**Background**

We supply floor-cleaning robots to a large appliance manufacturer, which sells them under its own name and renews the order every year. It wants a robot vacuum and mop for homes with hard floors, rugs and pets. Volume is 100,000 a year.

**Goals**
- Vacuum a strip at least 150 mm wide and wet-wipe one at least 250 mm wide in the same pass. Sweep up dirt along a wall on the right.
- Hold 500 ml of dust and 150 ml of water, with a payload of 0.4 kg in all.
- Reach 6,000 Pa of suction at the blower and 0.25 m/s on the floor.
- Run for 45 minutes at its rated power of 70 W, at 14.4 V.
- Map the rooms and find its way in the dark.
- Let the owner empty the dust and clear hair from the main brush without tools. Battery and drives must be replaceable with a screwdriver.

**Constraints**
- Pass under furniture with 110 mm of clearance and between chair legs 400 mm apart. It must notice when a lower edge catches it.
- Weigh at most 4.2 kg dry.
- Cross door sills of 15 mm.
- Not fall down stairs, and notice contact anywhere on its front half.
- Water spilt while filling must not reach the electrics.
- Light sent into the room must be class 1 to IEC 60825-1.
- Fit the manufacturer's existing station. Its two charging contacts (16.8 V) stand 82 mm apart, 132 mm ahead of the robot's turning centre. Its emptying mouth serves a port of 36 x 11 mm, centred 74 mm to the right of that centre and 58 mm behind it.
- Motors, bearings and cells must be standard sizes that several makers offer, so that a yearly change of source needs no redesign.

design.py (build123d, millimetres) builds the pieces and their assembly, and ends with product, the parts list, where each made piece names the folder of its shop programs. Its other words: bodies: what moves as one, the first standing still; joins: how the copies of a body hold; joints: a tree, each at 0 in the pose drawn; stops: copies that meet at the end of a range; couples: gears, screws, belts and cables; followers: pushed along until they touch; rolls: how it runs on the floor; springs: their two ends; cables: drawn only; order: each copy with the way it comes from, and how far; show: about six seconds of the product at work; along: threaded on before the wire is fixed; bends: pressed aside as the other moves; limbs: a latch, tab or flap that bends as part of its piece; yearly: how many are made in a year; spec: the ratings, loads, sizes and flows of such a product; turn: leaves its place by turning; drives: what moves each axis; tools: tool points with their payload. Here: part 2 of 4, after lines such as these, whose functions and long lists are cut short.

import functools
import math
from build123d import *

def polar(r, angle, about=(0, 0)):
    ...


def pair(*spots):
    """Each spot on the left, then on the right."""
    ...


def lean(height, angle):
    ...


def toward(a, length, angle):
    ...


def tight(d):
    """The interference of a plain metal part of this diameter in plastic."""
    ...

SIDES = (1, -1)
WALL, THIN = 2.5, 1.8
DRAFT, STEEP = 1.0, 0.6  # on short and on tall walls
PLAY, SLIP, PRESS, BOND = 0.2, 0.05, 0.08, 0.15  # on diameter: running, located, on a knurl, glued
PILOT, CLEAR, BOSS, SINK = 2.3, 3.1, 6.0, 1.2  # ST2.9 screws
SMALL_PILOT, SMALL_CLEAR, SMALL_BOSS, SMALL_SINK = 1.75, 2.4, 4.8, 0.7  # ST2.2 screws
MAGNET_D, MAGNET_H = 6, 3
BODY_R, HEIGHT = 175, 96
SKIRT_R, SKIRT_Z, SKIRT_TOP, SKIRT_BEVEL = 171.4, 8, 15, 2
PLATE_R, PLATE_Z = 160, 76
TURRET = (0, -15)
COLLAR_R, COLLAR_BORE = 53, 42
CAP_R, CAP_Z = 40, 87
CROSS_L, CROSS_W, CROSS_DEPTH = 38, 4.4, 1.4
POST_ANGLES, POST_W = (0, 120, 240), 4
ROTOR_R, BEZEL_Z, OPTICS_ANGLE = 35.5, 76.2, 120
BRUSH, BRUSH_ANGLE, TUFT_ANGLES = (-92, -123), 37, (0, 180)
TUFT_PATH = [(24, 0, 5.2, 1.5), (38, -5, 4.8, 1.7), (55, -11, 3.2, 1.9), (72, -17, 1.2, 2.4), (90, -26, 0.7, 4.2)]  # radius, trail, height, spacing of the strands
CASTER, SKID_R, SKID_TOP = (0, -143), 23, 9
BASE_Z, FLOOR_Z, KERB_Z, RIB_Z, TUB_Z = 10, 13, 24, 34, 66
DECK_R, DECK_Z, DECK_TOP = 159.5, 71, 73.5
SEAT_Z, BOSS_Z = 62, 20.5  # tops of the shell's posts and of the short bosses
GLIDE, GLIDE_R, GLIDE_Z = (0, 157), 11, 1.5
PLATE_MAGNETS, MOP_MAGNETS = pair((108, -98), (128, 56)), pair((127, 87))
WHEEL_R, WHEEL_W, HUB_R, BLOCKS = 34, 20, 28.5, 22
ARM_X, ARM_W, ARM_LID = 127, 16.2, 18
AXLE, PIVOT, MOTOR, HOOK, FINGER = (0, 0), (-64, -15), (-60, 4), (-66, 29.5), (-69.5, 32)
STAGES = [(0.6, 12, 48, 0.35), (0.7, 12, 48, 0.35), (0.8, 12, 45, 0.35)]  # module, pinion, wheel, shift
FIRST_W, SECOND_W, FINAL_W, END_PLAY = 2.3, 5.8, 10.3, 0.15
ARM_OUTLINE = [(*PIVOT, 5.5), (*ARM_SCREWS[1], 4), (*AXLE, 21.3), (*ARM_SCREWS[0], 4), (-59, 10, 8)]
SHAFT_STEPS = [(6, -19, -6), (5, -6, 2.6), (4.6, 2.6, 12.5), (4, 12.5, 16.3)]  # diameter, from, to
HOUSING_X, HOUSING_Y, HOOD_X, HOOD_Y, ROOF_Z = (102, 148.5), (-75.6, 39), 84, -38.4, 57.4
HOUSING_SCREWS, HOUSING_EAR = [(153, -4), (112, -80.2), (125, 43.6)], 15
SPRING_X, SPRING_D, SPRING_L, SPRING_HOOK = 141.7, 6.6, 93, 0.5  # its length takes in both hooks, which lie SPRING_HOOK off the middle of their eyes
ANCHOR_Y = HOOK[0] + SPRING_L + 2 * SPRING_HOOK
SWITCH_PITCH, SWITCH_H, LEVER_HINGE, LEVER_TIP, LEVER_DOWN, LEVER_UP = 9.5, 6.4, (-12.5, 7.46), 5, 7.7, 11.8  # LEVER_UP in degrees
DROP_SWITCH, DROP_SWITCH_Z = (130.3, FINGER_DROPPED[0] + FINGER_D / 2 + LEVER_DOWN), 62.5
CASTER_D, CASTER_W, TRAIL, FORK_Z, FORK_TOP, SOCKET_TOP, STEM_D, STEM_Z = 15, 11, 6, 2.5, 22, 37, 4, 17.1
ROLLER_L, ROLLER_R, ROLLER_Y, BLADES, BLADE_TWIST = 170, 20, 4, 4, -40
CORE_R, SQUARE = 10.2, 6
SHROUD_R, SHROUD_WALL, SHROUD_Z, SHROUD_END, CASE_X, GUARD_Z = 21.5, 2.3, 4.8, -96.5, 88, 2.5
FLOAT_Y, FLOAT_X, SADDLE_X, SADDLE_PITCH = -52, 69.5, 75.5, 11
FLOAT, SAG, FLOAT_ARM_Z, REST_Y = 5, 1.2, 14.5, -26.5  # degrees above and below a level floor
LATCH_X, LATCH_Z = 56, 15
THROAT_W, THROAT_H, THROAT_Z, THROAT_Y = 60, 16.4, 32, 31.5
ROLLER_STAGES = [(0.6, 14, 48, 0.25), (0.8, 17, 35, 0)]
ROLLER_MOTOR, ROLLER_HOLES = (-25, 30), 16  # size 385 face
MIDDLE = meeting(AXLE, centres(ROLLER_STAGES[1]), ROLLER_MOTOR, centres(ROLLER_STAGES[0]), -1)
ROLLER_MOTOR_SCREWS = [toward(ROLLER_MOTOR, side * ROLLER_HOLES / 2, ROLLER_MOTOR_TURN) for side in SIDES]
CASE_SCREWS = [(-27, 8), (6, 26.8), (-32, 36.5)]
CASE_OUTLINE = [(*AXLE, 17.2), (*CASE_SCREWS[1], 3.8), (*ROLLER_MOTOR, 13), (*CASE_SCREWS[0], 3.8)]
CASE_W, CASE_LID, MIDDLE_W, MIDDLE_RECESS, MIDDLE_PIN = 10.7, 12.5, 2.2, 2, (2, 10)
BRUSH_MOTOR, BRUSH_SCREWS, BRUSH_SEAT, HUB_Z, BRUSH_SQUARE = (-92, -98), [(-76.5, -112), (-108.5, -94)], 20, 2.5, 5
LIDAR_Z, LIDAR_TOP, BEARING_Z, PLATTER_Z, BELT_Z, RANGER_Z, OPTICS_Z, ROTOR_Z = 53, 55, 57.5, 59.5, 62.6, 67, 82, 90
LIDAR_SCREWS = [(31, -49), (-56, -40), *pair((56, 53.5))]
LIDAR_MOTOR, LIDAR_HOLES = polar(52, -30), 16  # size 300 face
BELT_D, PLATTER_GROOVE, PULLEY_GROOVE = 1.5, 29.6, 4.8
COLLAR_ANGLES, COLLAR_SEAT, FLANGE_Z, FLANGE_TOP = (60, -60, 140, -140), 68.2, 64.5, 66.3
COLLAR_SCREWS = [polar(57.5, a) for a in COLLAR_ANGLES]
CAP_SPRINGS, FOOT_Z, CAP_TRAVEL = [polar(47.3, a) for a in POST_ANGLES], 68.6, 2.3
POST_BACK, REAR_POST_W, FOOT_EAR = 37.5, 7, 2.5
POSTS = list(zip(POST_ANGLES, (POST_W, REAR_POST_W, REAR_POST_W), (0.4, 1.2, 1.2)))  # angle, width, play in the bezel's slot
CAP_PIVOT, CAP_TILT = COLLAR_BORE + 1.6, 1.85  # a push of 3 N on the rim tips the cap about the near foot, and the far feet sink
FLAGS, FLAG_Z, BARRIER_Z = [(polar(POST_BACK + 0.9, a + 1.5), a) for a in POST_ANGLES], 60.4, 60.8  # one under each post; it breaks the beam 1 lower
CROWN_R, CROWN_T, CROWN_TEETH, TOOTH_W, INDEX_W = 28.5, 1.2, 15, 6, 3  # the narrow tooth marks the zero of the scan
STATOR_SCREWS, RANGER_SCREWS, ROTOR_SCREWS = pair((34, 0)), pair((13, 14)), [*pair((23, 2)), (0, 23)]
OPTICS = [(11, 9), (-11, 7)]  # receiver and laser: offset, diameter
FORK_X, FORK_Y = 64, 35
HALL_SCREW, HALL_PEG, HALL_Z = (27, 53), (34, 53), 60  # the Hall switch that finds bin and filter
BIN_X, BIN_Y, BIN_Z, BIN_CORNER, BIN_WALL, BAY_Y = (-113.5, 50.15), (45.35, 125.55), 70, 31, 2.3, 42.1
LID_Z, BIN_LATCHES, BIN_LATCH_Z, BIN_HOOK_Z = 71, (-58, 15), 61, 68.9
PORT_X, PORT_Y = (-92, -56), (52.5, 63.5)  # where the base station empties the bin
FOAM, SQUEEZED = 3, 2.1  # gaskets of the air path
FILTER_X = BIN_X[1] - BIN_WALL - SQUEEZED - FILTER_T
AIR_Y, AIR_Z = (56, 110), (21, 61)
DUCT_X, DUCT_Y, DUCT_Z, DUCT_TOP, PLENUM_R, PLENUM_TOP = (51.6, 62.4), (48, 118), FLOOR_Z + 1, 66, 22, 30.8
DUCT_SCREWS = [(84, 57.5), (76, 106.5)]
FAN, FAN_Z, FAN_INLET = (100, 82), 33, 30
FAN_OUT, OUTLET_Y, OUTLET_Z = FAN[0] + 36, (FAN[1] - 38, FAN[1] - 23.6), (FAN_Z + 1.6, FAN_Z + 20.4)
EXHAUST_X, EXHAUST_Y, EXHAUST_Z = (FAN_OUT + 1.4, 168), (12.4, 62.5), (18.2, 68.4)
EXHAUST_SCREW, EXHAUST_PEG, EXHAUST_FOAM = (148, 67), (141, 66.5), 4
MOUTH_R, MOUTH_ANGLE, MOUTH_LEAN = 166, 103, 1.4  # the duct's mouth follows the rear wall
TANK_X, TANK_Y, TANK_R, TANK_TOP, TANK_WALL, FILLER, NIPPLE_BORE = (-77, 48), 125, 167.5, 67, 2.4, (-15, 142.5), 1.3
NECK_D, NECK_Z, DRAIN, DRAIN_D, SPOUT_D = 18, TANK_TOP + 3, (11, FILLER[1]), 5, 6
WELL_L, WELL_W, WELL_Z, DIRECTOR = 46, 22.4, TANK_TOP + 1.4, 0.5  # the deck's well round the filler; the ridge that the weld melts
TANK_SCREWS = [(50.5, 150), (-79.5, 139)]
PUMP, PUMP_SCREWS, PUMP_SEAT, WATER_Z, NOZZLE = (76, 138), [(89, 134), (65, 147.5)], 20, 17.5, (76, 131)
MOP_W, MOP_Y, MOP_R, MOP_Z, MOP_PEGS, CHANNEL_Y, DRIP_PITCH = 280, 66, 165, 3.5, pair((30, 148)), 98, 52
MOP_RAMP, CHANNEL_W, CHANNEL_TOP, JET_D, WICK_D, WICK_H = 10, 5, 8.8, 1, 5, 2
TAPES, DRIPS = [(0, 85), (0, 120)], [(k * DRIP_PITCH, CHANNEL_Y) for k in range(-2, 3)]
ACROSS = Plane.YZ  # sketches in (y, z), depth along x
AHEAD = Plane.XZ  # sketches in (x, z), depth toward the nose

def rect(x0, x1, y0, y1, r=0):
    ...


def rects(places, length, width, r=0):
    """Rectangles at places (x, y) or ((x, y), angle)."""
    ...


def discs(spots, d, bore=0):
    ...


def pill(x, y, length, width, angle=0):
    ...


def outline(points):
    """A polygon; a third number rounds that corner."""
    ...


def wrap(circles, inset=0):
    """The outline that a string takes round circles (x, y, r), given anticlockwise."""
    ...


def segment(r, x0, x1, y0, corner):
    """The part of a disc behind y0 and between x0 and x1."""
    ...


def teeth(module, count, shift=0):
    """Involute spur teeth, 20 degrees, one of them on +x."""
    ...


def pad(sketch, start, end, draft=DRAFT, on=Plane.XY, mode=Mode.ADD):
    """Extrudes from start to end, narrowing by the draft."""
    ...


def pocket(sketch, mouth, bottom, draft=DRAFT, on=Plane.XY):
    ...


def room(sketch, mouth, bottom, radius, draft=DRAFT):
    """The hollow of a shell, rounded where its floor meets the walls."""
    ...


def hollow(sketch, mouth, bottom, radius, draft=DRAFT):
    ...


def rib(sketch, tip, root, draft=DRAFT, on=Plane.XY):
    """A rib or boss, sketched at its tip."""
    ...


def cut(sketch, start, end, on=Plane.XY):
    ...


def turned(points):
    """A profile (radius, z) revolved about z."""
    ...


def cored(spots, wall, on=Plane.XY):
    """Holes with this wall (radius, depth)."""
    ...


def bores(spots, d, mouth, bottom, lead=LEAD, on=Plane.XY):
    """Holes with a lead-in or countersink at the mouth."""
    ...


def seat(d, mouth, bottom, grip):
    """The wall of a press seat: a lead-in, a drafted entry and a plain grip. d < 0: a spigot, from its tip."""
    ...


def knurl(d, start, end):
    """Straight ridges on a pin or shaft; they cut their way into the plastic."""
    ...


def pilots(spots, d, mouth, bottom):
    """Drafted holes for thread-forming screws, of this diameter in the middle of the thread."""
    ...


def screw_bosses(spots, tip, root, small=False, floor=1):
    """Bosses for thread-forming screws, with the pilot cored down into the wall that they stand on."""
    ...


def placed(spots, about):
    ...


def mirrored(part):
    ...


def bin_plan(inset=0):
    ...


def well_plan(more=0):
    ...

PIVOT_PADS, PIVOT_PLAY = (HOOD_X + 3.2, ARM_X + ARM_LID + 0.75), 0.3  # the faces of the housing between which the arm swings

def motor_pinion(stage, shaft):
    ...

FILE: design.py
def compound_gear(driven, driving, face, length, pin):
    """The wheel of one stage and the pinion of the next, to run on a fixed pin."""
    root, hub = driven[0] * (driven[2] / 2 - 1.25 - driven[3]), driving[0] * (driving[1] / 2 + 1 + driving[3])
    with BuildPart() as p:
        pad(teeth(driven[0], driven[2], -driven[3]), 0, face, 0)
        pocket(discs([AXLE], 2 * root - 3.6, 2 * hub + 1), face, 2)
        pad(teeth(driving[0], driving[1], driving[3]), face, length, 0)
        bores([AXLE], pin + PLAY, 0, length)
    return p.part


def make_wheel_pinion():
    return motor_pinion(STAGES[0], 2)


def make_first_gear():
    return compound_gear(STAGES[0], STAGES[1], 2.8, FINAL_W - FIRST_W, 2)


def make_second_gear():
    return compound_gear(STAGES[1], STAGES[2], 3.8, ARM_W - END_PLAY - SECOND_W, 3)


def make_final_gear():
    module, _, count, shift = STAGES[2]
    d, start, end = SHAFT_STEPS[2]
    with BuildPart() as p:
        pad(teeth(module, count, -shift), FINAL_W, FINAL_W + 5.4, 0)
        pocket(discs([AXLE], 29), FINAL_W + 5.4, end)
        pad(discs([AXLE], 9), FINAL_W, start)
        cored([AXLE], seat(d - PRESS, start, end, 7.5))
    return p.part


def make_wheel_shaft():
    """Knurled for hub and gear, ground for the two bushes."""
    steps = [corner for d, start, end in SHAFT_STEPS for corner in ((d / 2, start), (d / 2, end))]
    (r0, z0), (r1, z1) = steps[0], steps[-1]
    with BuildPart() as p:
        add(turned([(0, z0), (r0 - 0.5, z0), (r0, z0 + 0.5), *steps[1:-1], (r1, z1 - 0.4), (r1 - 0.4, z1), (0, z1)]))
    return p.part


HUB_OUT = -1  # the wheel's face next to the arm
HUB_IN = HUB_OUT - WHEEL_W


def make_wheel_hub():
    d, start, end = SHAFT_STEPS[0]
    with BuildPart() as p:
        pad(discs([AXLE], 2 * HUB_R), HUB_OUT, HUB_IN)
        hollow(discs([AXLE], 2 * (HUB_R - WALL)), HUB_OUT, start, 1)
        rib(discs([AXLE], 41.4, 38.7), HUB_OUT, start)
        rib(rects([(polar(15.2, a), a + 90) for a in range(0, 360, 60)], 23, 1.2), end - 1, start)
        rib(discs([AXLE], 10.6), end, start)
        cored([AXLE], [(d / 2 + 0.5, end), (d / 2 + 0.4, end - 4.7), ((d - PRESS) / 2, end - 5.2), ((d - PRESS) / 2, start)])
    return p.part


def make_tyre():
    middle, tread = HUB_OUT - WHEEL_W / 2, WHEEL_R - 2
    with BuildPart() as p:
        for row, edge in enumerate((HUB_OUT, HUB_IN)):
            with BuildSketch() as blocks:
                add(rects([(toward(AXLE, WHEEL_R - 1, a), a) for a in [360 * (k + row / 2) / BLOCKS for k in range(BLOCKS)]], 4, 6))
                Circle(WHEEL_R, mode=Mode.INTERSECT)
            pad(discs([AXLE], 2 * tread), middle, edge, STEEP)
            pad(blocks.sketch, middle, edge, STEEP)
        pocket(discs([AXLE], 2 * HUB_R), HUB_OUT, HUB_IN)
    return p.part


PIVOT_Y, PIVOT_Z, SPRING_Z = PIVOT[0], WHEEL_R + PIVOT[1], WHEEL_R + HOOK[1]
SLOT_END, HOUSING_WALL = -44.5, 1.6


def housing_plan(inset, side=1):
    (x0, x1), (y0, y1) = HOUSING_X, HOUSING_Y
    corners = [(HOOD_X + inset, y0 + inset, 3 - inset), (x1 - inset, y0 + inset, 9 - inset), (x1 - inset, y1 - inset, 3 - inset), (x0 + inset, y1 - inset, 3 - inset),
               (x0 + inset, HOOD_Y - inset, 1 + inset), (HOOD_X + inset, HOOD_Y - inset, 3 - inset)]
    return outline([(side * x, y, r) for x, y, r in corners])


@functools.cache
def make_left_wheel_housing():
    """The outer cover: it carries the arm's pivot, spring and drop switch, and keeps dirt from the electronics. It comes out from below."""
    wall, x0, x1 = HOUSING_WALL, HOUSING_X[0], ARM_X + 2.6
    arches = []
    for inset in (0, wall):
        with BuildPart() as arch:
            pad(discs([(0, WHEEL_R)], 2 * (WHEEL_R + 2.8 - inset)), x0, x1, 0, ACROSS)
            pad(rect(x0 + 0.6 + inset, x1 - inset, -40, 40), ROOF_Z - wall - inset / 2, DECK_Z, STEEP, mode=Mode.INTERSECT)
        arches.append(arch.part)
    with BuildSketch() as ears:
        add([discs(HOUSING_SCREWS, HOUSING_EAR), rect(x0 + 4, HOUSING_X[1] + 4, -33, HOUSING_Y[1] + 4, 2)])  # the flange bears on the chassis
        add(housing_plan(wall), mode=Mode.SUBTRACT)
    with BuildPart() as p:
        pad(housing_plan(0), BASE_Z, ROOF_Z, STEEP)
        add(arches[0])
        hollow(housing_plan(wall), BASE_Z, ROOF_Z - wall, 0.5, STEEP)
        add(arches[1], mode=Mode.SUBTRACT)
        pad(ears.sketch, BASE_Z, SKIRT_Z, 0)
        bores(HOUSING_SCREWS, CLEAR, SKIRT_Z, BASE_Z, SINK)
        # Pivot holes in doubled walls, and the pad on which the arm bears, close to the tyre
        for face, back in zip(PIVOT_PADS, (HOOD_X + 1.2, HOUSING_X[1] - 1.2)):
            rib(rect(face, back, PIVOT_Y - 4.5, PIVOT_Y + 4.5), PIVOT_Z - 6, ROOF_Z - wall, STEEP)
        bores([(PIVOT_Y, PIVOT_Z)], 4 + PLAY, HOUSING_X[1], HOOD_X, 0, ACROSS)
        rib(rect(ARM_X + 3, ARM_X + 7, -14, -4), WHEEL_R + ARM_OUTLINE[2][2] - lean(ARM_W - 7, DRAFT), ROOF_Z - wall)
        # Lead window, and the slot whose rear end stops the arm
        cut(rect(HOOD_X + 4, 108, HOUSING_Y[0] + 2.4, HOOD_Y - 4, 1), ROOF_Z - wall, ROOF_Z)
        cut(outline([(129, -72.2), (141, -72.2), (143.8, -71.8), (143.8, SLOT_END), (139.4, SLOT_END), (139.4, -66), (129, -66)]), ROOF_Z - wall, ROOF_Z)
        # Spring anchor and switch seat
        rib(rect(SPRING_X - 1.4, SPRING_X + 1.4, ANCHOR_Y - 3.4, ANCHOR_Y + 6), SPRING_Z + 3.5, ROOF_Z)
        bores([(ANCHOR_Y, SPRING_Z)], 2.2, SPRING_X + 2, SPRING_X - 2, 0, ACROSS)
        rib(rects([(DROP_SWITCH[0] - 6, DROP_SWITCH[1])], 11, 2.4), DROP_SWITCH_Z, ROOF_Z)
        screw_bosses([DROP_SWITCH], DROP_SWITCH_Z, ROOF_Z, small=True, floor=wall)
        pad(discs([(DROP_SWITCH[0] - SWITCH_PITCH, DROP_SWITCH[1])], 2.2), DROP_SWITCH_Z, DROP_SWITCH_Z + 3)
    return p.part


def make_right_wheel_housing():
    return mirrored(make_left_wheel_housing())


def coil(d, wire, length):
    with BuildPart() as p:
        pad(discs([AXLE], d, d - 2 * wire), 0, length, 0)
    return p.part


SPRING_WIRE = 0.8


def make_wheel_spring():
    return coil(SPRING_D, SPRING_WIRE, SPRING_L)


# Caster


def make_caster_fork():
    """Its cone takes a sill over from the skirt's bevel, and its rim lies above the skirt's edge."""
    half, front, rear = CASTER_W / 2 + 0.8, -STEM_HEAD[0] / 2 - 1.2, TRAIL + CASTER_D / 2 + 1.2
    foot = SKID_R - lean(SKID_TOP - 0.7 - FORK_Z, 35)
    with BuildPart() as p:
        add(turned([(0, FORK_Z), (foot, FORK_Z, 1), (SKID_R - 0.02, SKID_TOP - 0.7), (SKID_R, SKID_TOP), (SKID_R - THIN, SKID_TOP), (foot - 0.8, FORK_Z + THIN), (0, FORK_Z + THIN)]))
        # Wheel box and stem boss
        pad(rect(-half - THIN, half + THIN, front - THIN, rear + THIN, 3.5), FORK_Z + THIN, STEM_Z + 1.6)
        rib(discs([AXLE], 7.6), FORK_TOP, STEM_Z + 1.6)
        hollow(rect(-half, half, front, rear, 2.2), FORK_Z, STEM_Z, 0.6)
        bores([AXLE], STEM_D - PRESS, STEM_Z, FORK_TOP)
        bores([(TRAIL, CASTER_D / 2)], 3 - tight(3), 10, -10, 0, ACROSS)
        bores([(TRAIL, CASTER_D / 2)], 3.4, SKID_R, 10, 0, ACROSS)
    return p.part


def make_tail_glide():
    """With tank and bin full the weight lies over the axle. The mop then carries the tail."""
    with BuildPart() as p:
        add(turned([(0, GLIDE_Z), (3, GLIDE_Z, 2), (GLIDE_R - 0.02, BASE_Z - 0.6), (GLIDE_R, BASE_Z), (GLIDE_R - 2, BASE_Z), (BOSS / 2 + 0.1, GLIDE_Z + 2.8), (BOSS / 2, BASE_Z), (0, BASE_Z)]))
        pilots([AXLE], PILOT, BASE_Z, GLIDE_Z + 1.4)
    return p.part


def make_caster_roller():
    r, w, bore = CASTER_D / 2, CASTER_W / 2, (3 + PLAY) / 2
    half = [(r, 0), (r - 0.25, w / 2), (r - 1, w), (r - 2.3, w), (r - 2.4, 1), (3.2, 1), (3.1, w + 0.5), (bore, w + 0.5)]
    with BuildPart() as p:
        add(turned(half + [(x, -z) for x, z in half[:0:-1]]))
    return p.part


STEM_HEAD, STEM_GROOVE, STEM_L = (6.4, 1.2), (3.2, SOCKET_TOP + 0.1 - STEM_Z, 1.4), 23  # an O-ring in the groove seals nothing: it snaps out above the socket


def make_caster_stem():
    r, (head, high), (neck, at, wide) = STEM_D / 2, STEM_HEAD, STEM_GROOVE
    with BuildPart() as p:
        add(turned([(0, -high), (head / 2 - 0.3, -high), (head / 2, 0.3 - high), (head / 2, 0), (r, 0), (r, at), (neck / 2, at), (neck / 2, at + wide), (r, at + wide), (r, STEM_L - 0.4), (r - 0.4, STEM_L), (0, STEM_L)]))
    return p.part


# Roller unit


def shroud_section(r):
    """An arch over the roller, in (y, z), with skirts that open downward."""
    foot = r + lean(ROLLER_R - SHROUD_Z, 1.5)
    with BuildSketch() as s:
        with BuildLine():
            Polyline((ROLLER_Y - r, ROLLER_R), (ROLLER_Y - foot, SHROUD_Z), (ROLLER_Y + foot, SHROUD_Z), (ROLLER_Y + r, ROLLER_R))
            ThreePointArc((ROLLER_Y + r, ROLLER_R), (ROLLER_Y, ROLLER_R + r), (ROLLER_Y - r, ROLLER_R))
        make_face()
    return s.sketch


def roller_room():
    with BuildPart() as p:
        pad(shroud_section(SHROUD_R), SHROUD_END, CASE_X, 0, ACROSS)
        pad(rect(SHROUD_END + THIN, CASE_X - 1.5, -40, 40), SHROUD_Z, 50, STEEP, mode=Mode.INTERSECT)
    return p.part


def on_case(spots):
    return placed(spots, (ROLLER_Y, ROLLER_R))


def throat(more=0):
    return rect(-THROAT_W / 2 - more, THROAT_W / 2 + more, THROAT_Z - THROAT_H / 2 - more, THROAT_Z + THROAT_H / 2 + more, 3 + more)


LEDGE, BARB_Z = SHROUD_R + SHROUD_WALL + 1.4, LATCH_Z + 0.95


def floor_relief():
    """Where the chassis floor passes under the arms."""
    with BuildPart() as p:
        pad(rect(-100, 100, -70, -22.5), SHROUD_Z, FLOAT_ARM_Z)
    return p.part


def make_roller_housing():
    inside, relief, (front_ear, top_ear) = roller_room(), floor_relief(), on_case(CASE_SCREWS[:2])
    with BuildPart() as p:
        pad(shroud_section(SHROUD_R + SHROUD_WALL), SHROUD_END, CASE_X, 0, ACROSS)
        pad(rect(SHROUD_END, 120, -40, 40), SHROUD_Z, 50, STEEP, mode=Mode.INTERSECT)
        # Suction throat
        pad(throat(THIN), -THROAT_Y, -ROLLER_Y - 5, -STEEP, AHEAD)
        # Ledges for the guard's latches
        pad(rects(pair((LATCH_X, ROLLER_Y)), 9, 2 * LEDGE), SHROUD_Z, LATCH_Z)
        # Pivot arms
        pad(rects(pair((FLOAT_X, (FLOAT_Y - 19) / 2)), 3, -FLOAT_Y - 12), SHROUD_Z, ROLLER_R + 4)
        pad(rects(pair((FLOAT_X + 0.6, FLOAT_Y)), 4.4, 9), FLOAT_ARM_Z, ROLLER_R + 4.5)
        # Ears for the gear case
        pad(outline([(front_ear[0] - 4, SHROUD_Z), (-12, SHROUD_Z), (-12, front_ear[1] + 3.8), (front_ear[0] - 3.6, front_ear[1] + 3.8, 3)]), CASE_X, CASE_X - THIN, 0, ACROSS)
        pad(outline([(top_ear[0] - 6, 40), (top_ear[0] + 6, 38), (top_ear[0] + 3.6, top_ear[1] + 3.8, 3), (top_ear[0] - 3.6, top_ear[1] + 3.8, 3)]), CASE_X, CASE_X - THIN, 0, ACROSS)
        add([inside, relief], mode=Mode.SUBTRACT)
        pocket(throat(), -THROAT_Y, -ROLLER_Y, STEEP, AHEAD)
        bores(on_case([AXLE]), 14.6, CASE_X, CASE_X - 3, on=ACROSS)
        bores([front_ear, top_ear], SMALL_CLEAR, CASE_X, CASE_X - THIN, 0, ACROSS)
        for side in SIDES:
            bores([(FLOAT_Y, ROLLER_R)], 3 - tight(3), side * (FLOAT_X + 3), side * (FLOAT_X - 3), 0, ACROSS)
    return p.part


def make_pivot_cap():
    with BuildPart() as p:
        pad(pill(0, 0, SADDLE_PITCH + 5.4, 5.2, 90), 0, 2, 0)
        bores([(0, side * SADDLE_PITCH / 2) for side in SIDES], SMALL_CLEAR, 0, 2, 0)
    return p.part


def make_gear_case():
    with BuildPart() as p:
        pad(wrap(CASE_OUTLINE), CASE_W, 0)
        hollow(wrap(CASE_OUTLINE, 1.6), CASE_W, 1.7, 0.5)
        pad(discs([AXLE], 14.4), 0, -1.4)
        bores([AXLE], 11 + PLAY, 1.7, -1.4)
        rib(discs([MIDDLE], 5.6), MIDDLE_W + MIDDLE_RECESS - END_PLAY, 1.7)
        bores([MIDDLE], 3 + SLIP, MIDDLE_W + MIDDLE_RECESS - END_PLAY, MIDDLE_PIN[0])
        bores([ROLLER_MOTOR], 10.1, 0, 1.7)
        bores(ROLLER_MOTOR_SCREWS, 2.7, 0, 1.7, 0)
        rib(discs(CASE_SCREWS, SMALL_BOSS), CASE_W, 1.7)
        for mouth in (0, CASE_W):
            pilots(CASE_SCREWS, SMALL_PILOT, mouth, CASE_W / 2)
    return p.part


def make_gear_case_lid():
    with BuildPart() as p:
        pad(wrap(CASE_OUTLINE), CASE_W, CASE_LID, 0)
        pad(discs([AXLE], 10.6), CASE_W, 7.4)
        bores([AXLE], 7 - tight(7), 7.4, 11.4)
        pad(discs([MIDDLE], 6), CASE_LID, CASE_LID + 0.8)
        bores([MIDDLE], 3 + SLIP, CASE_W, sum(MIDDLE_PIN) + PLAY)
        bores(CASE_SCREWS, SMALL_CLEAR, CASE_LID, CASE_W, SMALL_SINK)
    return p.part


def make_roller_pinion():
    return motor_pinion(ROLLER_STAGES[0], 2.3)


def make_middle_gear():
    length = CASE_W - END_PLAY - MIDDLE_W
    gear = compound_gear(ROLLER_STAGES[0], ROLLER_STAGES[1], 2.8, length, 3)
    with BuildPart() as p:
        add(gear)
        pocket(discs([AXLE], 8.8, 6), length, MIDDLE_RECESS + 1.6)
        pocket(discs([AXLE], 6.4), 0, MIDDLE_RECESS)
    return p.part


SOCKET_TEETH = (5.7, 10.2)


def make_socket_gear():
    """The last gear, with the square socket that drives the roller."""
    module, _, count, _ = ROLLER_STAGES[1]
    with BuildPart() as p:
        pad(teeth(module, count), *SOCKET_TEETH, 0)
        pocket(discs([AXLE], 22.4), SOCKET_TEETH[1], 7.2)
        pad(discs([AXLE], 11), SOCKET_TEETH[0], -1.5, STEEP)
        add(turned([(0, 7.2), (1.95, 7.2), (1.95, 10.7), (1.65, 11), (0, 11)]))
        pocket(rects([AXLE], SQUARE + 0.4, SQUARE + 0.4, 1), -1.5, 4.6, STEEP)
        pocket(discs([AXLE], 1.7), 4.6, 9.4)
    return p.part


CORE_END = CORE_R - lean(ROLLER_L, 0.55)


def make_roller_core():
    """Along z from the bearing end to the square drive. The seat is for a 688 bearing."""
    with BuildPart() as p:
        add(turned([(0, 0), (CORE_R, 0), (CORE_END, ROLLER_L), (0, ROLLER_L)]))
        pad(rects([AXLE], SQUARE + 0.1, SQUARE + 0.1, 1), ROLLER_L, ROLLER_L + 6.5, STEEP)
        chamfer(p.edges().group_by(Axis.Z)[-1], 0.6)
        pocket(discs([AXLE], 15), 0, ROLLER_L - 2.5, 0.55)
        pocket(discs([AXLE], 3), ROLLER_L - 2.5, ROLLER_L + 4.5)
        cored([AXLE], seat(16 + BOND, 0, 5, 2.9))
    return p.part


def make_roller_blades():
    """Soft chevron blades on a sleeve, moulded over the core. Their ends lead, and sweep dirt and hair toward the throat in the middle."""
    with BuildSketch() as section:
        Circle(CORE_R + 1.2)
        with PolarLocations(0, BLADES, 45 - BLADE_TWIST / 2):
            add(outline([(CORE_R, -0.9), (ROLLER_R - 0.02, -0.55), (ROLLER_R - 0.02, 0.55), (CORE_R, 0.9)]))
    with BuildPart() as p:
        add(Solid.extrude_linear_with_rotation(section.face(), (0, 0, 0), (0, 0, ROLLER_L / 2), BLADE_TWIST))
        mirror(about=Plane.XY.offset(ROLLER_L / 2))
        add(turned([(0, 0), (CORE_R, 0), (CORE_END, ROLLER_L), (0, ROLLER_L)]), mode=Mode.SUBTRACT)
    return p.part


END_CAP_X = -ROLLER_L / 2 - 1.2


def make_end_cap():
    """Along z from its outer face; it slides into the shroud, and the guard holds it."""
    with BuildPart() as p:
        pad(Pos(-ROLLER_Y, -ROLLER_R) * shroud_section(SHROUD_R - 0.2), 0, 2, 0)
        add(turned([(0, 2), (5, 2), (5, 3.2), (4 + tight(8) / 2, 3.2), (4 + tight(8) / 2, 7.8), (3.6, 8.2), (0, 8.2)]))
        knurl(8, 3.2, 7.2)  # crush ribs: it pulls out of the bearing, for clearing hair
        pocket(discs([AXLE], 4.6), 0, 6.4)
    return p.part


def latch_section(way):
    """A latch of the guard in (y, z), ahead of the roller or behind it. Its ramp holds the roller in, and lets go when a finger pulls."""
    points = [(0.2, GUARD_Z), (1.7, GUARD_Z), (1.7, SHROUD_Z), (1.4, LATCH_Z + 3.6), (0.3, LATCH_Z + 3.6), (-0.8, BARB_Z + 0.4), (-0.8, BARB_Z), (0.02, LATCH_Z - 0.25)]
    return outline([(ROLLER_Y + way * (LEDGE + y), z) for y, z in points])


def make_roller_guard():
    half = LEDGE + 1.9
    with BuildPart() as latches:
        for way in SIDES:
            pad(latch_section(way), -LATCH_X - 4, LATCH_X + 4, 0, ACROSS)
        pad(rects(pair((LATCH_X, ROLLER_Y)), 8, 2 * half + 2), GUARD_Z, LATCH_Z + 4, mode=Mode.INTERSECT)
    with BuildPart() as p:
        pad(outline([(ROLLER_Y - half, SHROUD_Z), (ROLLER_Y - half, SHROUD_Z - 1), (ROLLER_Y - half + 3, GUARD_Z), (ROLLER_Y + half, GUARD_Z), (ROLLER_Y + half, SHROUD_Z)]), SHROUD_END, CASE_X - 0.5, 0, ACROSS)
        cut(rects([(0, ROLLER_Y)], ROLLER_L + 1, 31, 1), GUARD_Z, SHROUD_Z)
        cut(rects(pair(*[(LATCH_X, ROLLER_Y + way * (LEDGE - 0.7)) for way in SIDES]), 10, 2), GUARD_Z, SHROUD_Z)
        add(latches.part)
        # Stops: against the housing's end, and for the end cap, which keeps the roller in the drive socket
        rib(rect(SHROUD_END + THIN + 0.3, SHROUD_END + THIN + 1.7, ROLLER_Y - 12, ROLLER_Y + 12), 9, SHROUD_Z)
        rib(rect(END_CAP_X - 4, END_CAP_X - 2.4, ROLLER_Y - 12, ROLLER_Y + 12), 14, SHROUD_Z)
    return p.part


FLANGE_Y, FLANGE_T, FLANGE_W = BAY_Y, 1.4, (5.4, 10.5)  # the edges of its gasket, outward from the throat
CREST, VALLEY, FOLD_PITCH, FOLD_WALL, FOLD_TIP = 5, 0.6, 5.2, 1.7, 0.7  # outward from the throat, as the wall is measured too
FOLDS = [(THROAT_Y - 3, THIN + 0.05), (THROAT_Y + 0.2, THIN + 0.05), *[(THROAT_Y + 2.1 + k * FOLD_PITCH / 2, out) for k, out in enumerate((CREST, VALLEY, CREST))],
         (FLANGE_Y - 0.5, 2), (FLANGE_Y + FLANGE_T, 2.2)]


def boot(more):
    """The passage through the bellows, or a skin this far outside it."""
    with BuildPart() as p:
        loft([AHEAD.offset(-y) * throat(out + more) for y, out in FOLDS], ruled=True)
    return p.part


def make_bellows():
    """A soft throat of 30 Shore A from the floating housing to the bin; the bin's gasket presses its flange on the bay's wall.

    Its two folds hold 18 of wall, 0.85 thick, where the full float asks for 13; they yield at about 0.6 N a millimetre."""
    outside, inside = boot(FOLD_WALL), boot(0)
    with BuildPart() as p:
        add(outside)
        pad(throat(CREST + FOLD_WALL - FOLD_TIP), 0, -FLANGE_Y - FLANGE_T, 0, AHEAD, Mode.INTERSECT)  # flats on the crests
        pad(throat(FLANGE_W[1]), -FLANGE_Y, -FLANGE_Y - FLANGE_T, 0, AHEAD)
        add(inside, mode=Mode.SUBTRACT)
        cut(throat(VALLEY + FOLD_TIP), 0, -FLANGE_Y, AHEAD)
    return p.part


# Side brush


TUFT_ROOT = (15, 22, 8, 3.4)  # from, to, wide, high
HUB_TOP = BASE_Z - 0.5

def make_brush_hub():
    r0, r1, wide, high = TUFT_ROOT
    arms, level = [(polar((r0 + r1) / 2, a), a + 90) for a in TUFT_ANGLES], TUFT_PATH[0][2] - 1
    with BuildPart() as p:
        pad(discs([AXLE], 20), HUB_Z, HUB_TOP)
        pad(rects([(polar(15.5, a), a + 90) for a in TUFT_ANGLES], 16, wide + 3.2, 1), HUB_Z, level + high - 0.1)
        pocket(rects(arms, r1 - r0 + BOND, wide + BOND), level + high, level, 0)
        pocket(rects([(polar(r1 + 1, a), a + 90) for a in TUFT_ANGLES], 4, wide - 0.5), level + high, level, 0)
        pocket(rects([(polar(12, a), a + 90) for a in TUFT_ANGLES], 2.6, wide - 1), level + high, level)
        pocket(discs([AXLE], 16.4, 10.4), HUB_TOP, HUB_Z + 2)
        pocket(rects([AXLE], BRUSH_SQUARE + 0.25, BRUSH_SQUARE + 0.25), HUB_TOP, HUB_Z + 4)
        bores([AXLE], 6.2, HUB_Z, HUB_Z + 2.5, 0)
        bores([AXLE], 3.2, HUB_Z + 2.5, HUB_Z + 4, 0)
    return p.part


def make_tuft():
    r0, r1, wide, high = TUFT_ROOT
    level = TUFT_PATH[0][2] - 1
    with BuildPart() as p:
        pad(rect(-wide / 2, wide / 2, -r1, -r0), level, level + high, 0)
        for k in range(-4, 5):
            up = 1.35 * (k % 2)
            points = [(k * TUFT_PATH[0][3] / 2, 1 - r1, TUFT_PATH[0][2] + up)]
            for r, trail, z, spacing in TUFT_PATH[1:]:
                reach = r - (k % 3) * (r == TUFT_PATH[-1][0]) * 1.5
                points.append((*toward(polar(reach, trail), k * spacing / 2, 2 * trail), z + up * min(1, 1.6 / spacing)))
            with BuildLine() as strand:
                Spline(*points, tangents=[(0, -1, 0), (*polar(1, 2.3 * TUFT_PATH[-1][1]), 0)])
            sweep(Plane(points[0], z_dir=(0, -1, 0)) * discs([AXLE], 1.3), strand.line)
    return p.part


# Lidar, about its own axis


def make_lidar_base():
    front, right, _, _ = LIDAR_SCREWS
    rear = BAY_Y - TURRET[1]
    with BuildSketch() as plan:
        add(outline([(front[0] + 4, front[1] - 6, 4), (55, -33, 3), (55, -24.5, 2), (44.5, -24.5, 2), (44.5, 16, 2), (FORK_X + 7, FORK_Y - 5, 3), (FORK_X + 7, rear, 3), (-FORK_X - 7, rear, 3),
                     (-FORK_X - 7, FORK_Y - 5, 3), (-48, 16, 2), (-48, -15, 2), (right[0] - 5, -30, 3), (right[0] - 5, right[1] - 5, 3), (-40, right[1] - 2), (-12, front[1] - 6)]))
        add(discs([LIDAR_MOTOR], 30))
    motor_screws = [toward(LIDAR_MOTOR, side * LIDAR_HOLES / 2, 0) for side in SIDES]
    with BuildPart() as p:
        pad(plan.sketch, LIDAR_Z, LIDAR_TOP, 0)
        # Spigot for a 6803 bearing, with the data link in its middle
        add(turned([(0, LIDAR_TOP), (9.7, LIDAR_TOP), (9.65, BEARING_Z), *seat(BOND - 17, BEARING_Z + 5, BEARING_Z, 2.9)[::-1], (0, BEARING_Z + 5)]))
        pocket(discs([AXLE], 13.6), LIDAR_Z, BEARING_Z + 3)
        bores([AXLE], 3 + SLIP, BEARING_Z + 3, BEARING_Z + 5)
        screw_bosses(COLLAR_SCREWS, FLANGE_Z, LIDAR_TOP, floor=0.5)
        rib(discs(STATOR_SCREWS, SMALL_BOSS), LIDAR_Z - 4.5, LIDAR_Z)
        pilots(STATOR_SCREWS, SMALL_PILOT, LIDAR_TOP, LIDAR_Z - 3)
        rib(discs(CAP_SPRINGS, 3), FOOT_Z - 3.5 - CAP_TRAVEL, LIDAR_TOP)  # spring pegs
        rib(rects([(polar(42.7, a), a) for a in POST_ANGLES], 6, 2), FLANGE_Z, LIDAR_TOP)  # props under the bezel, where the cap's posts land
        # Seat of the bin's sensor
        screw_bosses([HALL_SCREW], HALL_Z, LIDAR_TOP, small=True, floor=0.6)
        rib(discs([HALL_PEG], 3.2), HALL_Z, LIDAR_TOP)
        pad(discs([HALL_PEG], 1.8), HALL_Z, HALL_Z + 2)
        # Cable forks
        rib(rects(pair((FORK_X, FORK_Y)), 9, 1.6), 66, LIDAR_TOP)
        rib(rects(pair(*[(FORK_X + side * 4.6, FORK_Y) for side in SIDES]), 1.6, 4), DECK_Z - 0.4, LIDAR_TOP)
        # Upper stop of the roller housing, the lip behind which the bellows sits, and a ramp that leads the bin past it
        rib(rects([(0, ROLLER_Y - 1 - TURRET[1])], 30, 2), ROLLER_R + SHROUD_R + SHROUD_WALL + lean(ROLLER_Y - FLOAT_Y, FLOAT) - 0.05, LIDAR_Z)
        rib(rect(-37, 37, rear - 1.7, rear - 0.05), THROAT_Z + 15, LIDAR_Z)
        pad(rect(-41, 41, rear - 4, rear + FLANGE_T + 0.1), LIDAR_Z, LIDAR_TOP, 35)
        bores([LIDAR_MOTOR], 6.4, LIDAR_Z, LIDAR_TOP)
        bores(motor_screws, 2.2, LIDAR_Z, LIDAR_TOP, 0)
        bores(LIDAR_SCREWS, CLEAR, LIDAR_Z, LIDAR_TOP, 0)
    return p.part


def groove(bottom, rim):
    """Down the rim of a pulley, through the belt's groove."""
    return [(rim, BELT_Z + 1.2), (bottom, BELT_Z + 0.6), (bottom, BELT_Z - 0.6), (rim, BELT_Z - 1.2)]


COIL_LEAD = (0, -21)


def make_platter():
    """Its crown of teeth runs through the fixed board's fork, and gives every range its bearing."""
    rim = PLATTER_GROOVE + 1.6
    with BuildSketch() as crown:
        for k in range(CROWN_TEETH):
            angle = 360 * k / CROWN_TEETH
            add(rects([(polar(CROWN_R, angle), angle)], TOOTH_W if k else INDEX_W, 3 * CROWN_T))
        add(discs([AXLE], 2 * CROWN_R + CROWN_T, 2 * CROWN_R - CROWN_T), mode=Mode.INTERSECT)
    with BuildPart() as p:
        add(turned([(rim, PLATTER_Z), (15, PLATTER_Z), (14.9, BEARING_Z), *seat(26 + BOND, BEARING_Z, BEARING_Z + 5, 2.9), (11.6, BEARING_Z + 5), (11.65, BEARING_Z + 6.8),
                    (14.8, BEARING_Z + 6.8), (14.9, PLATTER_Z + 2), (rim - 3.3, PLATTER_Z + 2), (rim - 3.2, BELT_Z + 2.4), (rim, BELT_Z + 2.4), *groove(PLATTER_GROOVE, rim)]))
        rib(crown.sketch, BEARING_Z, PLATTER_Z)
        screw_bosses(RANGER_SCREWS, RANGER_Z, PLATTER_Z + 2, small=True, floor=0.5)
        rib(discs(ROTOR_SCREWS, SMALL_BOSS), ROTOR_Z - 1.6, PLATTER_Z + 2, STEEP)
        pilots(ROTOR_SCREWS, SMALL_PILOT, ROTOR_Z - 1.6, ROTOR_Z - 7.7)
        pocket(discs(ROTOR_SCREWS, 2.8), PLATTER_Z, ROTOR_Z - 9, STEEP)
        bores([COIL_LEAD], 3, PLATTER_Z, PLATTER_Z + 2, 0)
    return p.part


def make_lidar_pulley():
    rim = PULLEY_GROOVE + 1.2
    with BuildPart() as p:
        add(turned([(0, BELT_Z + 2.2), (rim, BELT_Z + 2.2), *groove(PULLEY_GROOVE, rim), (rim, BELT_Z - 2.2), (2.4, BELT_Z - 2.2), (2.3, BELT_Z - 4.4), (0, BELT_Z - 4.4)]))
        pocket(discs([AXLE], 7.4, 4.6), BELT_Z + 2.2, BELT_Z - 0.6)
        bores([AXLE], 2 - tight(2), BELT_Z - 4.4, BELT_Z + 2.2)
    return p.part


ROTOR_INSIDE = [(ROTOR_R - 1.7, ROTOR_Z - 1.6, 0.6), (ROTOR_R - 1.3, BELT_Z + 1.6)]


def make_rotor_cover():
    with BuildPart() as p:
        add(turned([(0, ROTOR_Z), (ROTOR_R - 0.1, ROTOR_Z, 1.5), (ROTOR_R + 0.3, BELT_Z + 1.6), *ROTOR_INSIDE[::-1], (0, ROTOR_Z - 1.6)]))
        for x, d in OPTICS:
            cut(discs([(x, OPTICS_Z)], d + 0.6), 20, ROTOR_R + 1, AHEAD)
        bores(ROTOR_SCREWS, SMALL_CLEAR, ROTOR_Z, ROTOR_Z - 1.6, SMALL_SINK)
    return p.part


BEZEL_INSIDE = [(39.7, FLANGE_Z), (39.4, BEZEL_Z - 1.6, 0.9)]


def make_bezel():
    """The fixed orange ring round the rotor. Its wall bears the cap's feet, and its slots take a hard knock."""
    with BuildPart() as p:
        add(turned([(ROTOR_R + 0.9, BEZEL_Z), (41, BEZEL_Z, 2), (41.3, FLANGE_TOP), (44, FLANGE_TOP), (44, FLANGE_Z), *BEZEL_INSIDE, (ROTOR_R + 0.9, BEZEL_Z - 1.6)]))
        pad(rects([(polar(52, a), a + 90) for a in COLLAR_ANGLES], 20, 11, 3), FLANGE_Z, FLANGE_TOP, 0)  # lugs
        bores(COLLAR_SCREWS, CLEAR, FLANGE_Z, FLANGE_TOP, 0)
        for angle, wide, play in POSTS:
            pad(rects([(polar(38.5, angle), angle)], wide + play, 8), FLANGE_TOP, BEZEL_Z, -STEEP, mode=Mode.SUBTRACT)
    return p.part


def cap_envelope():
    return turned([(0, FOOT_Z - 10), (CAP_R + lean(CAP_Z - FOOT_Z + 10, STEEP), FOOT_Z - 10), (CAP_R, CAP_Z), (0, CAP_Z)])


def post_plan(inner, outer, more=0):
    with BuildSketch() as s:
        for angle, wide, _ in POSTS:
            add(rects([(polar((inner + outer) / 2, angle), angle)], wide + more, outer - inner))
    return s.sketch


def make_lidar_cap():
    with BuildPart() as posts:
        rib(post_plan(POST_BACK + 0.5, CAP_R + 2), FOOT_Z, CAP_Z, STEEP)
        add(cap_envelope(), mode=Mode.INTERSECT)
    with BuildSketch() as feet:
        add(post_plan(CAP_R, 45, 2 * FOOT_EAR))
        Circle(41.45, mode=Mode.SUBTRACT)
        add([post_plan(POST_BACK + 1.5, 47), discs(CAP_SPRINGS, 6.4)])
    cross = lambda more: [pill(0, 0, CROSS_L + more, CROSS_W + more, a) for a in (45, -45)]
    with BuildPart() as p:
        add(turned([(0, HEIGHT), (CAP_R - 2.8, HEIGHT, 2), (CAP_R - 0.1, HEIGHT - 2.6, 2), (CAP_R, CAP_Z), (POST_BACK + 0.3, CAP_Z), (POST_BACK + 0.2, HEIGHT - 2.4, 3.5), (0, HEIGHT - 2.4)]))
        for stroke in cross(3):
            pad(stroke, HEIGHT - 2.4, HEIGHT - 3.2, 20)
        for stroke in cross(0):
            pocket(stroke, HEIGHT, HEIGHT - CROSS_DEPTH, 25)
        add(posts.part)  # flush with the rim
        rib(post_plan(POST_BACK, POST_BACK + 1.2), FOOT_Z, HEIGHT - 3, STEEP)  # their backs
        # Feet on the springs, with ears that bear on the bezel's wall, and the flags for the light barriers
        pad(feet.sketch, FOOT_Z, FOOT_Z + 2, 0)
        pad(discs(CAP_SPRINGS, 3.3), FOOT_Z, FOOT_Z - 3)
        pad(rects(FLAGS, 1.7, 1.7), FOOT_Z, FLAG_Z)
    return p.part


CAP_SPRING_D, CAP_SPRING_WIRE = 4.4, 0.3


def make_cap_spring():
    return coil(CAP_SPRING_D, CAP_SPRING_WIRE, FOOT_Z - LIDAR_TOP)


def make_collar():
    """Almost flush with the top plate. Its inner skirt is the cap's upper stop."""
    low, r = DECK_Z + 0.5, COLLAR_BORE
    with BuildPart() as p:
        add(turned([(COLLAR_R - 0.05, PLATE_Z - 0.1, 0.3), (r + 0.1, PLATE_Z - 1, 0.8), (r, FOOT_Z + 2), (CAP_PIVOT, FOOT_Z + 2), (r + 1.8, PLATE_Z - 2.8), (COLLAR_R - 1.8, PLATE_Z - 2.1), (COLLAR_R - 1.6, low), (COLLAR_R + 0.05, low)]))
        # Screw cups under the top plate
        pad(rects([(polar(57.3, a), a + 90) for a in COLLAR_ANGLES], 10.6, 10, 3.5), low, DECK_TOP - 0.2, 0)
        rib(discs(COLLAR_SCREWS, 9), FLANGE_TOP, low)
        pad(discs(COLLAR_SCREWS, 6), COLLAR_SEAT, DECK_TOP, -DRAFT, mode=Mode.SUBTRACT)
        bores(COLLAR_SCREWS, CLEAR, COLLAR_SEAT, FLANGE_Z, 0)
    return p.part


# Air and water


BIN_FLOOR, HOOK_GAP = FLOOR_Z + BIN_WALL, 0.35


def bin_room():
    return room(bin_plan(BIN_WALL), BIN_Z, BIN_FLOOR, 0.8, STEEP)


def make_bin():
    inside, third, (y0, y1) = bin_room(), (AIR_Y[1] - AIR_Y[0]) / 3, BIN_Y
    with BuildPart() as p:
        pad(bin_plan(), BIN_Z, FLOOR_Z, STEEP)
        chamfer(p.edges().group_by(Axis.Z)[0], 1.2)  # leads it past the gaskets
        # Catches for the lid, outside its seal
        pad(rects([(x, y0) for x in BIN_LATCHES], 12, 1.8), BIN_Z, BIN_LATCH_Z, STEEP)
        pad(rects([(x, y1) for x in BIN_LATCHES], 14, 3), BIN_Z, BIN_HOOK_Z)
        add(inside, mode=Mode.SUBTRACT)
        rib(rects([(FILTER_X - 0.65, y) for y in (y0 + 4, y1 - 4)], 1.3, 4), BIN_Z - 2, BIN_FLOOR, STEEP)
        cut(throat(1.5), -y0, -y0 - BIN_WALL - 1, AHEAD)
        cut(rects([(AIR_Y[0] + (k + 0.5) * third, sum(AIR_Z) / 2) for k in range(3)], third - 2.4, AIR_Z[1] - AIR_Z[0], 2), BIN_X[1], BIN_X[1] - BIN_WALL - 1, ACROSS)
        cut(rect(*PORT_X, *PORT_Y, 3), FLOOR_Z, BIN_FLOOR)
    return p.part


def make_bin_lid():
    """It hooks on at the rear and snaps down at the front."""
    (y0, y1), top, catch = BIN_Y, LID_Z + 2, BIN_LATCH_Z - 0.05
    wells = [(sum(BIN_X) / 2, (y0 + y1) / 2 + side * 12) for side in SIDES]
    latch = [(1.1, LID_Z), (1, catch), (0.1, catch), (0.1, catch - 0.6), (1.3, catch - 3), (2.4, catch - 3), (2.6, LID_Z)]  # out from the wall, height
    with BuildPart() as p:
        pad(bin_plan(), LID_Z, top, 0)
        # Finger wells
        pad(rects(wells, 28, 17, 7), LID_Z, LID_Z - 9, 3)
        pocket(rects(wells, 24.6, 13.6, 5.3), top, LID_Z - 7.2, 3)
        for x in BIN_LATCHES:
            pad(rect(x - 8.5, x + 8.5, y0 - 2.6, y0 + 1), LID_Z, top, 0)
            cut(rect(x - 6, x + 6, y0 - 1.1, y0 + 0.4), LID_Z, top)
            pad(outline([(y0 - out, z) for out, z in latch]), x - 6, x + 6, 0, ACROSS)
            pad(rect(x - 9, x + 9, y1 - 1, y1 + 3.2), LID_Z, top, 0)
            pad(rect(x - 9, x + 9, y1 + HOOK_GAP, y1 + 3.2), LID_Z, BIN_HOOK_Z - 1.3, 0)
            cut(rect(x - 7.2, x + 7.2, y1 - 0.2, y1 + 1.7), BIN_HOOK_Z - 0.05, top)
    return p.part


def riser_room():
    with BuildPart() as p:
        pad(rect(DUCT_X[0] + 1.6, DUCT_X[1] - 1.6, DUCT_Y[0] + 1.6, DUCT_Y[1] - 1.6, 1), DUCT_Z, DUCT_TOP - 1.6, STEEP)
    return p.part


def plenum_plan(inset=0):
    return outline([(DUCT_X[0] + 4 + inset, FAN[1] - PLENUM_R + inset), (FAN[0] + PLENUM_R - inset, FAN[1] - PLENUM_R + inset, PLENUM_R - 2 - inset),
                    (FAN[0] + PLENUM_R - inset, FAN[1] + PLENUM_R - inset, PLENUM_R - 2 - inset), (DUCT_X[0] + 4 + inset, FAN[1] + PLENUM_R - inset)])


def make_duct():
    """From the filter down, and under the fan to its inlet."""
    riser = riser_room()
    with BuildPart() as p:
        pad(rect(*DUCT_X, *DUCT_Y, 2.6), DUCT_Z, DUCT_TOP, STEEP)
        pad(plenum_plan(), DUCT_Z, PLENUM_TOP)
        rib(discs(DUCT_SCREWS, BOSS), BOSS_Z + 2, DUCT_Z)
        pad(discs(DUCT_SCREWS, 4.8), DUCT_Z, FLOOR_Z)
        add(riser, mode=Mode.SUBTRACT)
        pocket(plenum_plan(1.6), DUCT_Z, PLENUM_TOP - 1.6)
        pilots(DUCT_SCREWS, PILOT, FLOOR_Z, BOSS_Z)
        bores([FAN], FAN_INLET, PLENUM_TOP, PLENUM_TOP - 1.6, 0)
        cut(rect(*AIR_Y, *AIR_Z, 3), DUCT_X[0], DUCT_X[0] + 2.6, ACROSS)
    return p.part


EXHAUST_MOUTH = Plane((*polar(MOUTH_R, MOUTH_ANGLE), sum(EXHAUST_Z) / 2), x_dir=(*polar(1, MOUTH_ANGLE + 90), 0), z_dir=(*polar(1, MOUTH_ANGLE), lean(1, MOUTH_LEAN)))


def exhaust_body(inset):
    """A scoop that is stepped round the wheel housing's corner."""
    (y0, y1), (z0, z1) = EXHAUST_Y, EXHAUST_Z
    with BuildPart() as p:
        pad(rect(y0 + inset, y1 - inset, z0 + inset, z1 - inset, 3 - inset), EXHAUST_X[1], EXHAUST_X[0] + inset, DRAFT, ACROSS)
        pad(rect(0, HOUSING_Y[1] + 1 + inset, 0, HEIGHT), HOUSING_X[1] + 0.8 + inset, FAN[0], -DRAFT, ACROSS, Mode.SUBTRACT)
    return p.part


def make_exhaust_duct():
    """It spreads the fan's air from 270 to 2250 square millimetres of open foam behind the vents: 10 l/s lose about 0.3 kPa."""
    outside, inside = exhaust_body(0), exhaust_body(1.6)
    with BuildPart() as lug:
        pad(rect(EXHAUST_Y[1] - 1.2, EXHAUST_SCREW[1] + 3.6, BOSS_Z - 1, BOSS_Z + 2), EXHAUST_SCREW[0] + 10, EXHAUST_X[0], 0.6, ACROSS)
        split(bisect_by=Plane.XY.offset(BOSS_Z))
    with BuildPart() as p:
        add(outside)
        add(lug.part)
        add(inside, mode=Mode.SUBTRACT)
        split(bisect_by=EXHAUST_MOUTH, keep=Keep.BOTTOM)
        cut(rect(*OUTLET_Y, *OUTLET_Z), EXHAUST_X[0], EXHAUST_X[0] + 1.6, ACROSS)
        bores([EXHAUST_SCREW], CLEAR, BOSS_Z, BOSS_Z + 2, 0)
        bores([EXHAUST_PEG], 2.2 + PLAY, BOSS_Z, BOSS_Z + 2, 0)
    return p.part


def tank_plan(inset=0):
    return segment(TANK_R - inset, TANK_X[0] + inset, TANK_X[1] - inset, TANK_Y + inset, 5 - inset)


def make_tank():
    """A standpipe leads what is spilt or overfilled from the deck's well down to the mop."""
    ledge = FLOOR_Z + 2 + DIRECTOR
    with BuildPart() as p:
        pad(tank_plan(), FLOOR_Z, TANK_TOP, STEEP)
        rib(discs(TANK_SCREWS, BOSS), BOSS_Z + 2, FLOOR_Z)
        pad(discs([FILLER], NECK_D), TANK_TOP, NECK_Z)
        pad(discs([(PUMP[1], WATER_Z)], 3.4), TANK_X[1] - 1, TANK_X[1] + 7, DRAFT, ACROSS)
        hollow(tank_plan(TANK_WALL), FLOOR_Z, TANK_TOP - TANK_WALL, 1, STEEP)
        cut(tank_plan(1.45), FLOOR_Z, ledge)
        rib(discs([DRAIN], SPOUT_D + 2.2), ledge, TANK_TOP - TANK_WALL, STEEP)
        pad(discs([DRAIN], SPOUT_D), ledge, BASE_Z + 0.2)
        pocket(discs([DRAIN], DRAIN_D), TANK_TOP, BASE_Z, STEEP)
        pilots(TANK_SCREWS, PILOT, FLOOR_Z, BOSS_Z)
        bores([FILLER], 14, NECK_Z, TANK_TOP - TANK_WALL, 0.5)
        bores([(PUMP[1], WATER_Z)], NIPPLE_BORE, TANK_X[1] + 7, TANK_X[1] - 3, 0, ACROSS)
    return p.part


def make_tank_floor():
    """With energy directors of 60 degrees for the ultrasonic weld, drawn as moulded: the weld sinks it by their height."""
    top = FLOOR_Z + 2
    with BuildSketch() as ridges:
        add(tank_plan(1.6))
        add(tank_plan(2.3), mode=Mode.SUBTRACT)
        add(discs([DRAIN], SPOUT_D + 1.9, SPOUT_D + 0.5))
    with BuildPart() as p:
        pad(tank_plan(1.5), FLOOR_Z, top, 0)
        pad(ridges.sketch, top, top + DIRECTOR, 30)
        bores([DRAIN], SPOUT_D + 0.1, FLOOR_Z, top, 0)
    return p.part


def make_filler_plug():
    """With a pinhole that lets air in as the pump draws."""
    with BuildPart() as p:
        pad(pill(12, 0, 26, 10), 0, 2, 0)  # pull tab; a nail gets under it at the drain
        add(turned([(0, 2), (9.5, 2), (9.5, 0), (7.3, 0), (7.3, -4), (6.6, -5), (5, -5), (4.9, 0), (0, 0)]))
        bores([AXLE], 1.3, 2, 0, 0)
    return p.part


def mop_plan(inset=0, front=MOP_Y):
    with BuildSketch() as s:
        add(segment(MOP_R - inset, inset - MOP_W / 2, MOP_W / 2 - inset, front + inset, 6 - inset))
        add(pill(0, GLIDE[1] + 10, 2 * (GLIDE_R + 11 + inset), 2 * (GLIDE_R + 1 + inset), 90), mode=Mode.SUBTRACT)
    return s.sketch


def channel(more=0):
    half, end = CHANNEL_W / 2 + more, DRIPS[-1][0]
    return outline([(-end - half, CHANNEL_Y - half), (end + half, CHANNEL_Y - half), (end + half, CHANNEL_Y + half), (NOZZLE[0] + half, CHANNEL_Y + half),
                    (NOZZLE[0] + half, NOZZLE[1] + half), (NOZZLE[0] - half, NOZZLE[1] + half), (NOZZLE[0] - half, CHANNEL_Y + half), (-end - half, CHANNEL_Y + half)])


def mop_ramp(up=0):
    """What lies under the plate's leading edge, which rides over a sill."""
    return outline([(MOP_Y - MOP_RAMP, 2 * (BASE_Z - 0.8) - MOP_Z + up), (MOP_Y + MOP_RAMP, MOP_Z + up), (MOP_Y - MOP_RAMP, MOP_Z + up)])


def make_mop_plate():
    floor, ribs = MOP_Z + 3, MOP_Y + MOP_RAMP + 6
    with BuildPart() as inside:
        add(room(mop_plan(WALL), BASE_Z, floor, 1))
        cut(mop_ramp(2.9), -MOP_W, MOP_W, ACROSS)
    with BuildPart() as p:
        pad(mop_plan(), MOP_Z, BASE_Z)
        add(inside.part, mode=Mode.SUBTRACT)
        rib(rects([(0, ribs)], 2 * MOP_MAGNETS[0][0] - 20, 1.6), BASE_Z - 0.3, floor)
        rib(rects([(k * DRIP_PITCH / 2, ribs) for k in range(-4, 5)], 1.6, 20), BASE_Z - 0.3, floor)
        rib(rects([(k * DRIP_PITCH / 2, CHANNEL_Y + 22) for k in range(-3, 3)], 1.6, 30), BASE_Z - 0.3, floor)
        cut(mop_ramp(), -MOP_W, MOP_W, ACROSS)
        # The pump fills the closed channel in bursts. Each jet with its wick takes ten times the channel's loss, so that all five pass the same.
        pad(channel(2), floor, CHANNEL_TOP)
        pocket(channel(), CHANNEL_TOP, floor)
        bores(DRIPS, WICK_D - 0.6, MOP_Z, MOP_Z + WICK_H)
        bores(DRIPS, JET_D, floor, MOP_Z + WICK_H, 0)
        # Under the tank's drain
        rib(discs([DRAIN], SPOUT_D + 3), BASE_Z - 0.3, floor)
        pocket(discs([DRAIN], SPOUT_D), BASE_Z, MOP_Z)
        rib(discs(MOP_MAGNETS, 9), BASE_Z, floor)
        bores(MOP_MAGNETS, MAGNET_D + 0.1, BASE_Z, BASE_Z - MAGNET_H)
        rib(discs(MOP_PEGS, 3.8), BASE_Z + 2, floor)
    return p.part


# Pieces cut from sheet


def blank(sketch, thickness, *holes):
    with BuildPart() as p:
        pad(sketch, 0, thickness, 0)
        for hole in holes:
            cut(hole, 0, thickness)
    return p.part


FILM, INLET_FILM, FLAP_ROOT = 0.25, 0.1, THROAT_Z + 14  # the inlet flap is glued above its root, and opens at about 100 Pa
PILE, TAPE_T = 0.5, 0.6  # the floor squeezes the pad against its plate by PILE


def make_mop_pad():
    return blank(mop_plan(front=MOP_Y + MOP_RAMP), MOP_Z + PILE)


def make_wick():
    return blank(discs([AXLE], WICK_D), WICK_H)


def make_channel_cover():
    """Its hole grips the pump's nozzle."""
    return blank(channel(2), 1, discs([NOZZLE], 2.6))


def make_inlet_gasket():
    return blank(throat(FLANGE_W[1]), FOAM, throat(FLANGE_W[0]))


def make_lid_gasket():
    return blank(bin_plan(), 1.5, bin_plan(BIN_WALL + 0.7))


def filter_rim(inset):
    return rect(BIN_Y[0] + 5.2 + inset, BIN_Y[1] - 5.2 - inset, BIN_FLOOR + 1 + inset, BIN_Z - 0.4 - inset, 1)


def make_filter_seal():
    return blank(filter_rim(0), FOAM, filter_rim(3.5))


def make_duct_gasket():
    with BuildSketch() as plan:
        add([rect(*DUCT_X, *DUCT_Y, 2.6), plenum_plan(), discs(DUCT_SCREWS, 11.4)])
    return blank(plan.sketch, 1.5, discs(DUCT_SCREWS, 5))


def make_filter_gasket():
    return blank(rect(AIR_Y[0] - 4.5, AIR_Y[1] + 4.5, AIR_Z[0] - 4.5, AIR_Z[1] + 4.5, 6), FOAM, rect(*AIR_Y, *AIR_Z, 3))


def make_fan_gasket():
    return blank(discs([AXLE], FAN_INLET + 10), FOAM, discs([AXLE], FAN_INLET))


def make_filler_gasket():
    return blank(well_plan(THIN), 2, discs([FILLER], NECK_D + 0.4), discs([DRAIN], DRAIN_D + 1))


def make_fan_mount():
    return blank(discs([AXLE], 9.4), 2, discs([AXLE], 3.2))


def make_exhaust_foam():
    """Open-cell, 45 pores an inch; the rear wall presses its edge on the duct."""
    return blank(rects([AXLE], EXHAUST_Y[1] - EXHAUST_Y[0] + 1, EXHAUST_Z[1] - EXHAUST_Z[0] - 0.4, 3), EXHAUST_FOAM)


def make_exhaust_gasket():
    (y0, y1), (z0, z1) = OUTLET_Y, OUTLET_Z
    return blank(rect(y0 - 3, y1 + 3, z0 - 3, z1 + 3, 2), 2, rect(y0, y1, z0, z1, 0.5))


def make_battery_pad():
    return blank(rects([AXLE], 20, 30, 2), 3)


def make_hair_seal():
    return blank(discs([AXLE], 24), 1, discs([AXLE], 12))


def make_guard_lip():
    return blank(rects([AXLE], ROLLER_L, 4, 1), 2)


def make_inlet_flap():
    return blank(rect(-34.5, 34.5, THROAT_Z - 12.5, THROAT_Z + 20, 2), INLET_FILM)


def make_emptying_flap():
    return blank(rect(PORT_X[0] - 3, PORT_X[1] + 3, PORT_Y[0] - 3.8, PORT_Y[1] + 2.5, 2), FILM)


# Bought parts


def pan_screw(d, length, head, high, pointed=True):
    tip = [(0.1 * d, -length), (d / 2, 0.8 * d - length)] if pointed else [(0.38 * d, -length), (d / 2, 0.12 * d - length)]
    with BuildPart() as p:
        add(turned([(0, -length), *tip, (d / 2, 0), (head / 2, 0), (head / 2, 0.55 * high), (0.32 * head, high), (0, high)]))
        cut(rects([(AXLE, 0), (AXLE, 90)], 0.5 * head, 0.12 * head), high, 0.35 * high)
    return p.part


def countersunk_screw(d, length, head):
    with BuildPart() as p:
        add(turned([(0, -length), (0.1 * d, -length), (d / 2, 0.8 * d - length), (d / 2, (d - head) / 2), (head / 2, 0), (0, 0)]))
        cut(rects([(AXLE, 0), (AXLE, 90)], 0.5 * head, 0.12 * head), 0, -0.2 * head)
    return p.part


def pin(d, length):
    c = d / 10
    return turned([(0, 0), (d / 2 - c, 0), (d / 2, c), (d / 2, length - c), (d / 2 - c, length), (0, length)])


def ring(bore, d, length, edge=0.2):
    return turned([(bore / 2, 0), (d / 2 - edge, 0), (d / 2, edge), (d / 2, length - edge), (d / 2 - edge, length), (bore / 2, length)])


def knurled_pin(d, length, grip):
    with BuildPart() as p:
        add(pin(d, length))
        knurl(d, 0.5, grip)
    return p.part


def motor_shaft(d, length):
    """Knurled at its end, which is the origin."""
    with BuildPart() as p:
        with Locations((0, 0, -length)):
            add(pin(d, length))
        knurl(d, -0.5, -3.6)
    return p.part


def o_ring(bore, cord):
    with BuildPart() as p:
        Torus((bore + cord) / 2, cord / 2)
    return p.part
